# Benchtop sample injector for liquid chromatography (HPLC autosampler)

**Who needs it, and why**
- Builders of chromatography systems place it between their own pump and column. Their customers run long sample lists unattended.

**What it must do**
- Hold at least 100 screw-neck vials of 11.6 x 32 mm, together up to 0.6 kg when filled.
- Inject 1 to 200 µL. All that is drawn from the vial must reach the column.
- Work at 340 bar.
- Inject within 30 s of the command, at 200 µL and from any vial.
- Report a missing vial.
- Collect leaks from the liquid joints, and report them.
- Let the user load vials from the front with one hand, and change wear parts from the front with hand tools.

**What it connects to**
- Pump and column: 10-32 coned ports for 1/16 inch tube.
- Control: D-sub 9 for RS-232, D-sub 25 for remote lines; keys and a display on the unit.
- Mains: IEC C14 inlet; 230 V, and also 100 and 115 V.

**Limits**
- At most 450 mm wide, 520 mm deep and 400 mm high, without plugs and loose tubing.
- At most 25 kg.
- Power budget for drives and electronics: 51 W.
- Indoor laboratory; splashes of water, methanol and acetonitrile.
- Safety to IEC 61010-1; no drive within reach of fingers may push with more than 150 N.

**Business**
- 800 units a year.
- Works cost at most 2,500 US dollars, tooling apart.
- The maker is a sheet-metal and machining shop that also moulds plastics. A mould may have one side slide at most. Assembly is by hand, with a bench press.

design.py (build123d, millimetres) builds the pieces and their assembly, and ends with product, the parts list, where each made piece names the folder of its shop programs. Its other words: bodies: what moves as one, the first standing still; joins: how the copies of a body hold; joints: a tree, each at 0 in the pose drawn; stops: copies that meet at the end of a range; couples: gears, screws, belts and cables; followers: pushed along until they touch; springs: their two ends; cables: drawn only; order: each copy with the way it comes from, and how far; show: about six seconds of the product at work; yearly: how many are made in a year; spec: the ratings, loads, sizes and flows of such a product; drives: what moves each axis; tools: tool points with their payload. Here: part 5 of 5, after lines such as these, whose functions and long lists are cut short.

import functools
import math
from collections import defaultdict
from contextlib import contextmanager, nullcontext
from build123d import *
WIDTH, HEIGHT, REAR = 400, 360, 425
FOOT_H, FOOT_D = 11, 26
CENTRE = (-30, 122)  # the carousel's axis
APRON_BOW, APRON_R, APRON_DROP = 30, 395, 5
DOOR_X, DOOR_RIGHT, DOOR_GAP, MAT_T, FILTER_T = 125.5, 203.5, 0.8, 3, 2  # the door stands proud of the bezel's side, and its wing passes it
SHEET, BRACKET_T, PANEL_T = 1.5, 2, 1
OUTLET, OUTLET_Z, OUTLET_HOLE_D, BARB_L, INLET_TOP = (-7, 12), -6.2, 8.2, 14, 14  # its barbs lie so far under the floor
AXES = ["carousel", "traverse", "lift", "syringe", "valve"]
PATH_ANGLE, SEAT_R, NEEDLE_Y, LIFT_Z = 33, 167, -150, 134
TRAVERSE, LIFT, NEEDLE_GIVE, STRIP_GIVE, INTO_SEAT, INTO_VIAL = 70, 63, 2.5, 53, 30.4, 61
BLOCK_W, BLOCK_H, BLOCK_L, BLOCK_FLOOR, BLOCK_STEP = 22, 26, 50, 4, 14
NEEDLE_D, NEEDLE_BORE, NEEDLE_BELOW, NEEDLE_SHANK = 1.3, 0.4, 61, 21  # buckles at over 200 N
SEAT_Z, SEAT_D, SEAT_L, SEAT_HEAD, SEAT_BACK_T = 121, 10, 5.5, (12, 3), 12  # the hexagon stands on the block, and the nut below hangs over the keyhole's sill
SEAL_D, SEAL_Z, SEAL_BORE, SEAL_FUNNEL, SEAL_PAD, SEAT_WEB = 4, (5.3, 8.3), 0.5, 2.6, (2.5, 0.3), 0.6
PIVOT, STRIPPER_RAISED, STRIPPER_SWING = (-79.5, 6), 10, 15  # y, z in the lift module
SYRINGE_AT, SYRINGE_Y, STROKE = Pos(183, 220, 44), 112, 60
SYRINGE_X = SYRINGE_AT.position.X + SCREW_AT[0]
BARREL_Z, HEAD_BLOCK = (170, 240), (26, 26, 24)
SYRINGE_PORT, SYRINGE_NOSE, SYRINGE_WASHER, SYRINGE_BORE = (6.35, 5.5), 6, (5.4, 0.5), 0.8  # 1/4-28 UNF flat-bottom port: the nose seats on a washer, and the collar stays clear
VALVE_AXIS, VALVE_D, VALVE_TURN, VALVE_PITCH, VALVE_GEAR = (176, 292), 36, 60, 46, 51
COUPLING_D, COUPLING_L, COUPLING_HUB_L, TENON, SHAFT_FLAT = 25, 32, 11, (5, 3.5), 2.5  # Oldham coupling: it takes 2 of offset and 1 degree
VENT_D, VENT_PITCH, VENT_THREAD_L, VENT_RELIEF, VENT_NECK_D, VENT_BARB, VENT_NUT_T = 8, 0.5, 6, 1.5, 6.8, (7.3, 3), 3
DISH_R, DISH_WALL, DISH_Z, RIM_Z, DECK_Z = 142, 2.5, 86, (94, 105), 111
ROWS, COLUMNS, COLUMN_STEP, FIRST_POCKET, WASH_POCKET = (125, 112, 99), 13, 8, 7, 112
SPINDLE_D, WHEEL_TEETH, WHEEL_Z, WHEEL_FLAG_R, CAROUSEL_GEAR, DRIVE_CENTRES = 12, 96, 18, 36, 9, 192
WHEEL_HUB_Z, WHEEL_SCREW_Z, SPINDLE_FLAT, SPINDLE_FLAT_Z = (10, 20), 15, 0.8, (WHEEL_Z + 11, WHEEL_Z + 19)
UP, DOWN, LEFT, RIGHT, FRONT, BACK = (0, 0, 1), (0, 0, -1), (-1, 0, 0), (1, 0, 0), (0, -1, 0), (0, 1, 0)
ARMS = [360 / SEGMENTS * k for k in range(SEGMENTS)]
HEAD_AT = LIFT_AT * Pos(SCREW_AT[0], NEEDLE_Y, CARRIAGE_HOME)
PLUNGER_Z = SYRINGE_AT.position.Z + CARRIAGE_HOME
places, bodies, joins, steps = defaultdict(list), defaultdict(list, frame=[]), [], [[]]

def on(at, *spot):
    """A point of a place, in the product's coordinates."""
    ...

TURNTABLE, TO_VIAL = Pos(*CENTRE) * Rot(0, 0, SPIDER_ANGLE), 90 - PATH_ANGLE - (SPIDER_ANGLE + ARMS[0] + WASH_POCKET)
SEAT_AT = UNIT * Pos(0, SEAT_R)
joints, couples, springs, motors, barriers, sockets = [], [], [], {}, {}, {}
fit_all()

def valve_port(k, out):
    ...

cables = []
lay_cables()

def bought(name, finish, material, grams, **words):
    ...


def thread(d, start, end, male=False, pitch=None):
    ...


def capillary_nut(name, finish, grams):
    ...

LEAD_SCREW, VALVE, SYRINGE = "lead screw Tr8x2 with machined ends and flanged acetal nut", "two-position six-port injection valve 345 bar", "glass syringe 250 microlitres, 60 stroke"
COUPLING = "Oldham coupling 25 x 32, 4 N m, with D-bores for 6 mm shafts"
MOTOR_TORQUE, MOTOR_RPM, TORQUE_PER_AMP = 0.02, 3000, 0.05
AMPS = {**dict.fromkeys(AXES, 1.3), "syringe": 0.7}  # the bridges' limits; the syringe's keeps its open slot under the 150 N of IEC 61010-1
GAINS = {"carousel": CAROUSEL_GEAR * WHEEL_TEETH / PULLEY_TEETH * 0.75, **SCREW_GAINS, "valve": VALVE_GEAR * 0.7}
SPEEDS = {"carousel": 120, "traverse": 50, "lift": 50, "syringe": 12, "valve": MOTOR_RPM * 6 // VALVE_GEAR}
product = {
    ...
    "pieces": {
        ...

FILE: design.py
        "Screw pulley": bought("timing pulley HTD 3M, 24 teeth, bore 5", "aluminium", "aluminium", 12),  # its nut clamps it on the lead screw
        "Syringe pulley": bought("timing pulley HTD 3M, 48 teeth, bore 5", "aluminium", "aluminium", 48),
        "Drive pulley": bought("timing pulley HTD 3M, 24 teeth, bore 6", "aluminium", "aluminium", 15, threads=[thread(3, (0, 8, 9.5), (0, 3, 9.5))]),
        "Carousel pulley": bought("timing pulley HTD 3M, 96 teeth, bore 12", "aluminium", "aluminium", 175, threads=[thread(4, (0, -12, WHEEL_SCREW_Z), (0, -SPINDLE_D / 2, WHEEL_SCREW_Z))]),  # ordered with the hole for its pin
        "Short belt": bought("timing belt HTD 144-3M-9", "black rubber", "rubber", 3),
        "Syringe belt": bought("timing belt HTD 186-3M-9", "black rubber", "rubber", 4),
        "Long belt": bought("timing belt HTD 570-3M-9", "black rubber", "rubber", 12),
        "Bearing 685 inner": {"bought": "BEARING 685"},
        "Bearing 685 outer": {"bought": "BEARING 685"},
        "Bearing 625 inner": {"bought": "BEARING 625"},
        "Bearing 625 outer": {"bought": "BEARING 625"},
        "Bearing 6001 inner": {"bought": "BEARING 6001"},
        "Bearing 6001 outer": {"bought": "BEARING 6001"},
        "Light barrier": bought("fork light barrier 5 V with leads, 3 mm gap", "black plastic", "PC", 2),
        "Valve body": bought(VALVE, "stainless steel", "stainless steel", 250),
        "Valve rotor": bought(VALVE, "stainless steel", "stainless steel", 25),
        "Coupling": bought(COUPLING, "aluminium", "aluminium", 14, threads=[thread(4, (COUPLING_D / 2, 0, COUPLING_HUB_L / 2), (SHAFT_FLAT, 0, COUPLING_HUB_L / 2))]),
        "Coupling disc": bought(COUPLING, "black plastic", "acetal", 5),
        "Seat seal": bought("needle seal of unfilled PEEK 4 x 3, 345 bar, with a polished 60 degree cone", "#b98a55 plastic", "PEEK", 0.04),
        "Syringe washer": bought("PTFE sealing washer for 1/4-28 flat-bottom ports", "white plastic", "PTFE", 0.02),
        "Syringe barrel": bought(SYRINGE, "clear", "glass", 14, threads=[thread(SYRINGE_PORT[0], (0, 0, BARREL_Z[1] - 1), (0, 0, BARREL_Z[1] + SYRINGE_NOSE - 1), True, 0.907)]),
        "Syringe plunger": bought(SYRINGE, "stainless steel", "stainless steel", 6, threads=[thread(4, (0, 0, PLUNGER_Z), (0, 0, PLUNGER_Z + 8))]),
        "Wash valve": bought("three-way solenoid valve 24 V 2.4 W, 1/4-28 ports", "#cdbf9f plastic", "PTFE", 60, threads=[thread(SYRINGE_PORT[0], (SYRINGE_X, SYRINGE_Y, BARREL_Z[1]), (SYRINGE_X, SYRINGE_Y, BARREL_Z[1] + SYRINGE_PORT[1]), pitch=0.907)]),
        "Fitting": capillary_nut("capillary nut 10-32 with ferrule", "stainless steel", 2),
        "Loop nut": capillary_nut("extra-long capillary nut 10-32 with ferrule", "stainless steel", 4),
        "Needle nut": capillary_nut("slim capillary nut 10-32, black, with a bright ferrule", "blackened steel", 2),
        "Seat barb": bought("hose barb M5 x 4", "black plastic", "PP", 0.2, threads=[thread(5, (0, 0, 0), (0, 0, -3.5), True)]),
        "Shoulder screw": bought("shoulder screw DIN 923 M3x1", "stainless steel", "stainless steel", 0.8, threads=[thread(3, (0, 0, 0), (0, 0, -4.5), True)]),
        "Loop tie": bought("push-mount cable tie 3.6", "white plastic", "PA6", 0.4),
        "Lead clip": bought("adhesive cable clip 14 x 9", "white plastic", "PA6", 0.3),
        "Lead clamp": bought("P-clip for 2 mm cable, M3", "white plastic", "PA6", 0.15),
        "Pump nut": bought("capillary nut with ferrule, 345 bar, loose on its 1/16 inch tube", "stainless steel", "stainless steel", 2),
        "Thumb screw": bought("knurled screw DIN 653 M4x20", "stainless steel", "stainless steel", 7, threads=[thread(4, (0, 0, -3), (0, 0, -20), True)]),
        "Cable grip": bought("split strain-relief bush 8.2 x 4", "black plastic", "PA6", 0.4),
        "Short grommet": bought("snap bush 16 x 4, bore 12.7", "black plastic", "PA6", 0.5),
        "Earth lug": bought("earth ring terminal 4 mm", "blue plastic", "copper", 1),
        "Lock washer": bought("toothed lock washer DIN 6798 A 4.3", "zinc steel", "steel", 0.2),
        "Toothed washer M3": bought("toothed lock washer DIN 6798 A 3.2", "zinc steel", "steel", 0.06),
        "Toothed washer M5": bought("toothed lock washer DIN 6798 A 5.3", "zinc steel", "steel", 0.25),
        "Jack post": bought("D-sub jack post M3 to 4-40 UNC", "nickel", "brass", 1, threads=[thread(3, (0, 0, 0), (0, 0, -6), True)]),
        "Clinch nut M3": {"bought": "CLINCH M3"},
        "Clinch nut M4": {"bought": "CLINCH M4"},
        "Nut M3": {"bought": "ISO4032 M3"},
        "Lock nut M5": {"bought": "ISO7040 M5"},
        "Earth stud": {"bought": "STUD M4x12"},
        "Nut M4": {"bought": "ISO4032 M4"},
        "Leak sensor": bought("leak probe M5, with a self-heated and a reference thermistor, 20 V 0.2 W", "stainless steel", "stainless steel", 4, threads=[thread(5, (0, 0, 0), (0, 0, 8), True)]),
        "Drain outlet": bought("bulkhead hose tee 5 mm, outer half", "#1e78c8 plastic", "PP", 1, threads=[thread(8, (0, 0, 0), (0, 0, 4.5), True, 0.5)]),  # the two halves are sold as one fitting, and screw together
        "Waste inlet": bought("bulkhead hose tee 5 mm, inner half with an elbow for 7 mm hose", "#1e78c8 plastic", "PP", 1, threads=[thread(8, (0, 0, SHEET), (0, 0, 5.5), pitch=0.5)]),
        "Hose tee": bought("barbed hose tee 5 mm", "white plastic", "PP", 0.5),
        "Tee clip": bought("push-mount standoff clip for 5 mm tube", "white plastic", "PA6", 0.3),
        "Tray outlet": bought("bulkhead hose elbow 5 mm, with sealing lip", "white plastic", "PP", 1, threads=[thread(8, (0, 0, 0), (0, 0, 4.5), True, 0.5)]),
        "Vent nut": bought("panel nut M8 x 0.5", "white plastic", "PP", 0.2, threads=[thread(VENT_D, (0, 0, 0), (0, 0, VENT_NUT_T), pitch=VENT_PITCH)]),
        "Tray outlet nut": bought("nut of the bulkhead hose elbow", "black plastic", "PP", 0.2, threads=[thread(8, (0, 0, 0), (0, 0, MAT_T), pitch=0.5)]),
        "Foot": bought("screw-on rubber foot 26 x 11", "#7b7868 rubber", "rubber", 6),
        "Transformer": bought("toroidal transformer 51 VA, 100/115/230 V to 24 V and 15 V, with thermal fuse and potted centre", "#2a2a2a plastic", "copper", 820),
        "Mains inlet": bought("IEC C14 inlet 250 V 2 A with switch, fuses, filter and voltage selector", "black plastic", "PA6", 90),
        "Serial socket": bought("D-sub 9 panel socket", "steel", "steel", 8),
        "Remote socket": bought("D-sub 25 panel socket", "steel", "steel", 15),
        "Ring lug": bought("insulated ring terminal 4 mm", "red plastic", "copper", 1),
        "Switch foil": bought("membrane switch foil 5 V, 32 metal snap domes, with a single-row tail plug", "#bfc2bf plastic", "PET", 12),
        "LCD": bought("graphic LCD module 128 x 64, 5 V 0.3 W, I2C, backlit", "#5f6552 plastic", "glass", 55),
        "LED display": bought("four-digit LED display, red, 9 mm", "#2b0c10 plastic", "PC", 3),
        "Light pipe": bought("light pipe 2.4 x 6.2 with a flat head, smoked", "#3a3a38 plastic", "PC", 0.04),
        "Socket 2 pins": bought("keyed board socket with plug, 2 pins, 3 A", "white plastic", "PA6", 1),
        "Socket 3 pins": bought("keyed board socket with plug, 3 pins, 3 A", "white plastic", "PA6", 1),
        "Socket 4 pins": bought("keyed board socket with plug, 4 pins, 3 A", "white plastic", "PA6", 1),
        "Socket 5 pins": bought("keyed board socket with plug, 5 pins, 3 A", "white plastic", "PA6", 1),
        "Socket 10 pins": bought("keyed board socket with plug, 10 pins, 1 A", "dark grey plastic", "PA6", 3),
        "Socket 14 pins": bought("keyed board socket with plug, 14 pins, 1 A", "dark grey plastic", "PA6", 3),
        "Tail socket": bought("single-row header 2.54 with the foil tail's plug, 14 pins, 1 A", "black plastic", "PA6", 2),
        "Vial": bought("screw-neck vial 11.6 x 32", "clear", "glass", 2.4, threads=[thread(8.8, (0, 0, 25.5), (0, 0, 32), True, 1.6)]),
        "Vial cap": bought("vial screw cap 9 mm", "white plastic", "PP", 0.4, threads=[thread(8.8, (0, 0, 25.5), (0, 0, 32), pitch=1.6)]),
        "Magnet": {"bought": "MAGNET 6x3"},
        "Pin 2x12": {"bought": "ISO2338 2x12"},
        "Pin 3x10": {"bought": "ISO2338 3x10"},
        "Pin 4x8": {"bought": "ISO2338 4x8"},
        "Standoff M3x8": {"bought": "STANDOFF M3x8"},
        "Standoff M3x10": {"bought": "STANDOFF M3x10"},
        "Nut M5": {"bought": "ISO4032 M5"},
        "Knob bolt": {"bought": "ISO4017 M8x55"},
        "Tapping screw": {"bought": "TAPPING 2.9x9.5"},
        "Pan leg screw": {"bought": "TAPPING 4.2x13"},
        "Button screw M3x6": {"bought": "ISO7380 M3x6"},
        "Button screw M4x6": {"bought": "ISO7380 M4x6"},
        "Button screw M4x8": {"bought": "ISO7380 M4x8"},
        "Countersunk screw M3x8": {"bought": "ISO10642 M3x8"},
        "Countersunk screw M3x10": {"bought": "ISO10642 M3x10"},
        "Countersunk screw M4x10": {"bought": "ISO10642 M4x10"},
        "Pan screw M3x6": {"bought": "ISO7045 M3x6"},
        "Screw M2x8": {"bought": "ISO4762 M2x8"},
        "Screw M3x6": {"bought": "ISO4762 M3x6"},
        "Screw M3x8": {"bought": "ISO4762 M3x8"},
        "Screw M3x10": {"bought": "ISO4762 M3x10"},
        "Screw M3x12": {"bought": "ISO4762 M3x12"},
        "Screw M3x30": {"bought": "ISO4762 M3x30"},
        "Screw M4x6": {"bought": "ISO4762 M4x6"},
        "Screw M4x8": {"bought": "ISO4762 M4x8"},
        "Screw M4x10": {"bought": "ISO4762 M4x10"},
        "Screw M4x12": {"bought": "ISO4762 M4x12"},
        "Screw M4x20": {"bought": "ISO4762 M4x20"},
        "Screw M5x50": {"bought": "ISO4762 M5x50"},
        "Set screw M3x5": {"bought": "ISO4026 M3x5"},
        "Set screw M4x6": {"bought": "ISO4026 M4x6"},
        "Set screw M4x10": {"bought": "ISO4026 M4x10"},
    },
    "bodies": bodies,
    "joins": joins,
    "joints": joints,
    "couples": couples,
    "springs": springs,
    # The needle seats cone on cone with 38 N on 0.35 mm2, which beds the PEEK; 340 bar lifts it with 10 to 22 N, and leaves 46 MPa at least. The lift needs 75 N for that moment, and its screw then holds by itself.
    # Over a vial the strip starts to rise at a lift of 11.7, over an empty place at 14.5.
    "followers": [{"joint": "stripper", "between": ["Stripper foot-1", "Sensor strip-1", "Seat cap-1", "Vial cap-1", "Vial cap-2", "Vial cap-3"], "toward": -1},
                  {"joint": "strip", "between": ["Sensor strip-1", "Shoulder screw-1"], "toward": -1},
                  {"joint": "needle", "between": ["Needle-1", "Seat seal-1"], "toward": -1}],
    "stops": [{"joint": "needle", "at": 0, "between": ["Needle holder-1", "Needle block-1"]}, {"joint": "needle", "at": NEEDLE_GIVE, "between": ["Needle holder-1", "Gland-1"]},
              {"joint": "strip", "at": 0, "between": ["Sensor strip-1", "Needle block-1"]}, {"joint": "strip", "at": STRIP_GIVE, "between": ["Sensor strip-1", "Needle block-1"]},
              {"joint": "stripper", "at": -STRIPPER_SWING, "between": ["Set screw M4x10-1", "Stripper bracket-1"]}],
    "drives": [{"joint": axis, "by": motors[axis][:2], "rated": round(MOTOR_TORQUE * GAINS[axis], 2), "peak": round(TORQUE_PER_AMP * AMPS[axis] * GAINS[axis], 2), "speed": SPEEDS[axis], "brake": False} for axis in AXES],
    "tools": [{"on": "Disc-1", "at": [*CENTRE, DECK_Z], "payload_kg": 0.6}, {"on": "Needle-1", "at": on(HEAD_AT, 0, 0, -BLOCK_H / 2 - NEEDLE_BELOW), "payload_kg": 0.05}],
    # Rails, from the mains inlet (100, 115 or 230 V, switch and fuses in the live core) through the 51 VA transformer:
    #   24 V AC 1.5 A, fused and rectified to 32 V on the driver board: through the stop relay to five H-bridges (pulsed down to 24 V, 0.35 A rated, limited to 1.3 A, the syringe's to 0.7 A, a resettable fuse each)
    #     and to the wash valve (0.1 A); resistors drop the coils of relay and valve to 24 V
    #   15 V AC 1 A, fused and rectified to 20 V on the processor board, and regulated to 5 V: controller, panel, LCD, encoders and sensors; the 20 V heats the leak probe (17 mA)
    # Each motor has a red and a black lead to its bridge; each encoder four cores, each light barrier and the leak sensor three to the processor board.
    # The inlet's selector feeds one of three primary taps. The earth lead has its own stud on the chassis, and toothed washers earth bulkhead, rear panel, side panels and cover.
    # The start/stop key, by the panel ribbon, clears a latch on the processor board that lies in series with the relay's coil, and needs no program for it. There are no brakes and no fan.
    "cables": cables,
    "order": steps[0],
    "show": [
        {"move": {"carousel": TO_VIAL + ARMS[2]}, "seconds": 1.6},
        {"move": {"traverse": ROWS[0] - SEAT_R}, "seconds": 0.8},
        {"move": {"lift": -INTO_VIAL}, "seconds": 1},
        {"move": {"syringe": -40}, "seconds": 1},
        {"move": {"lift": 0}, "seconds": 0.9},
        {"move": {"traverse": 0}, "seconds": 0.6},
        {"move": {"lift": -INTO_SEAT}, "seconds": 0.7},
        {"move": {"valve": VALVE_TURN}, "seconds": 0.3},
        {"move": {"syringe": 0}, "seconds": 0.6},
    ],
    "spec": {"size": [WIDTH, REAR + APRON_BOW, HEIGHT], "grams": 20000, "volts": 230, "watts": 51,
             "loads": [*({"in": wetted, "bar": 340} for wetted in ("Seat-1", "Seat seal-1", "Needle holder-1")), {"joint": "valve", "newton_metres": 1.5}, {"joint": "syringe", "newtons": 50}, {"on": "Seat seal-1", "newtons": 45, "way": DOWN}],
             "flows": [{"of": "water", "bar": 340, "in": on(HEAD_AT, 0, 0, BLOCK_H / 2), "out": on(HEAD_AT, 0, 0, 0.5 - BLOCK_H / 2 - NEEDLE_BELOW), "bore": NEEDLE_BORE - 0.1},
                       {"of": "water", "bar": 340, "in": on(SEAT_AT, 0, 0, SEAT_Z + SEAL_Z[1] - 2), "out": on(SEAT_AT, 0, 0, SEAT_Z - SEAT_L), "bore": SEAL_BORE - 0.1},
                       *({"of": "water", "bar": 340, "in": valve_port(5, -1)[0], "out": valve_port(port, -1)[0], "open": {"valve": turn}, "shut": {"valve": VALVE_TURN - turn}, "bore": 0.4} for port, turn in ((4, 0), (0, VALVE_TURN))),
                       {"of": "water", "bar": 0, "in": [OUTLET[0] + BARB_L - 1, OUTLET[1], FOOT_H + OUTLET_Z], "out": [OUTLET[0], OUTLET[1] - BARB_L + 1, FOOT_H + OUTLET_Z], "bore": 3.5}]},
}
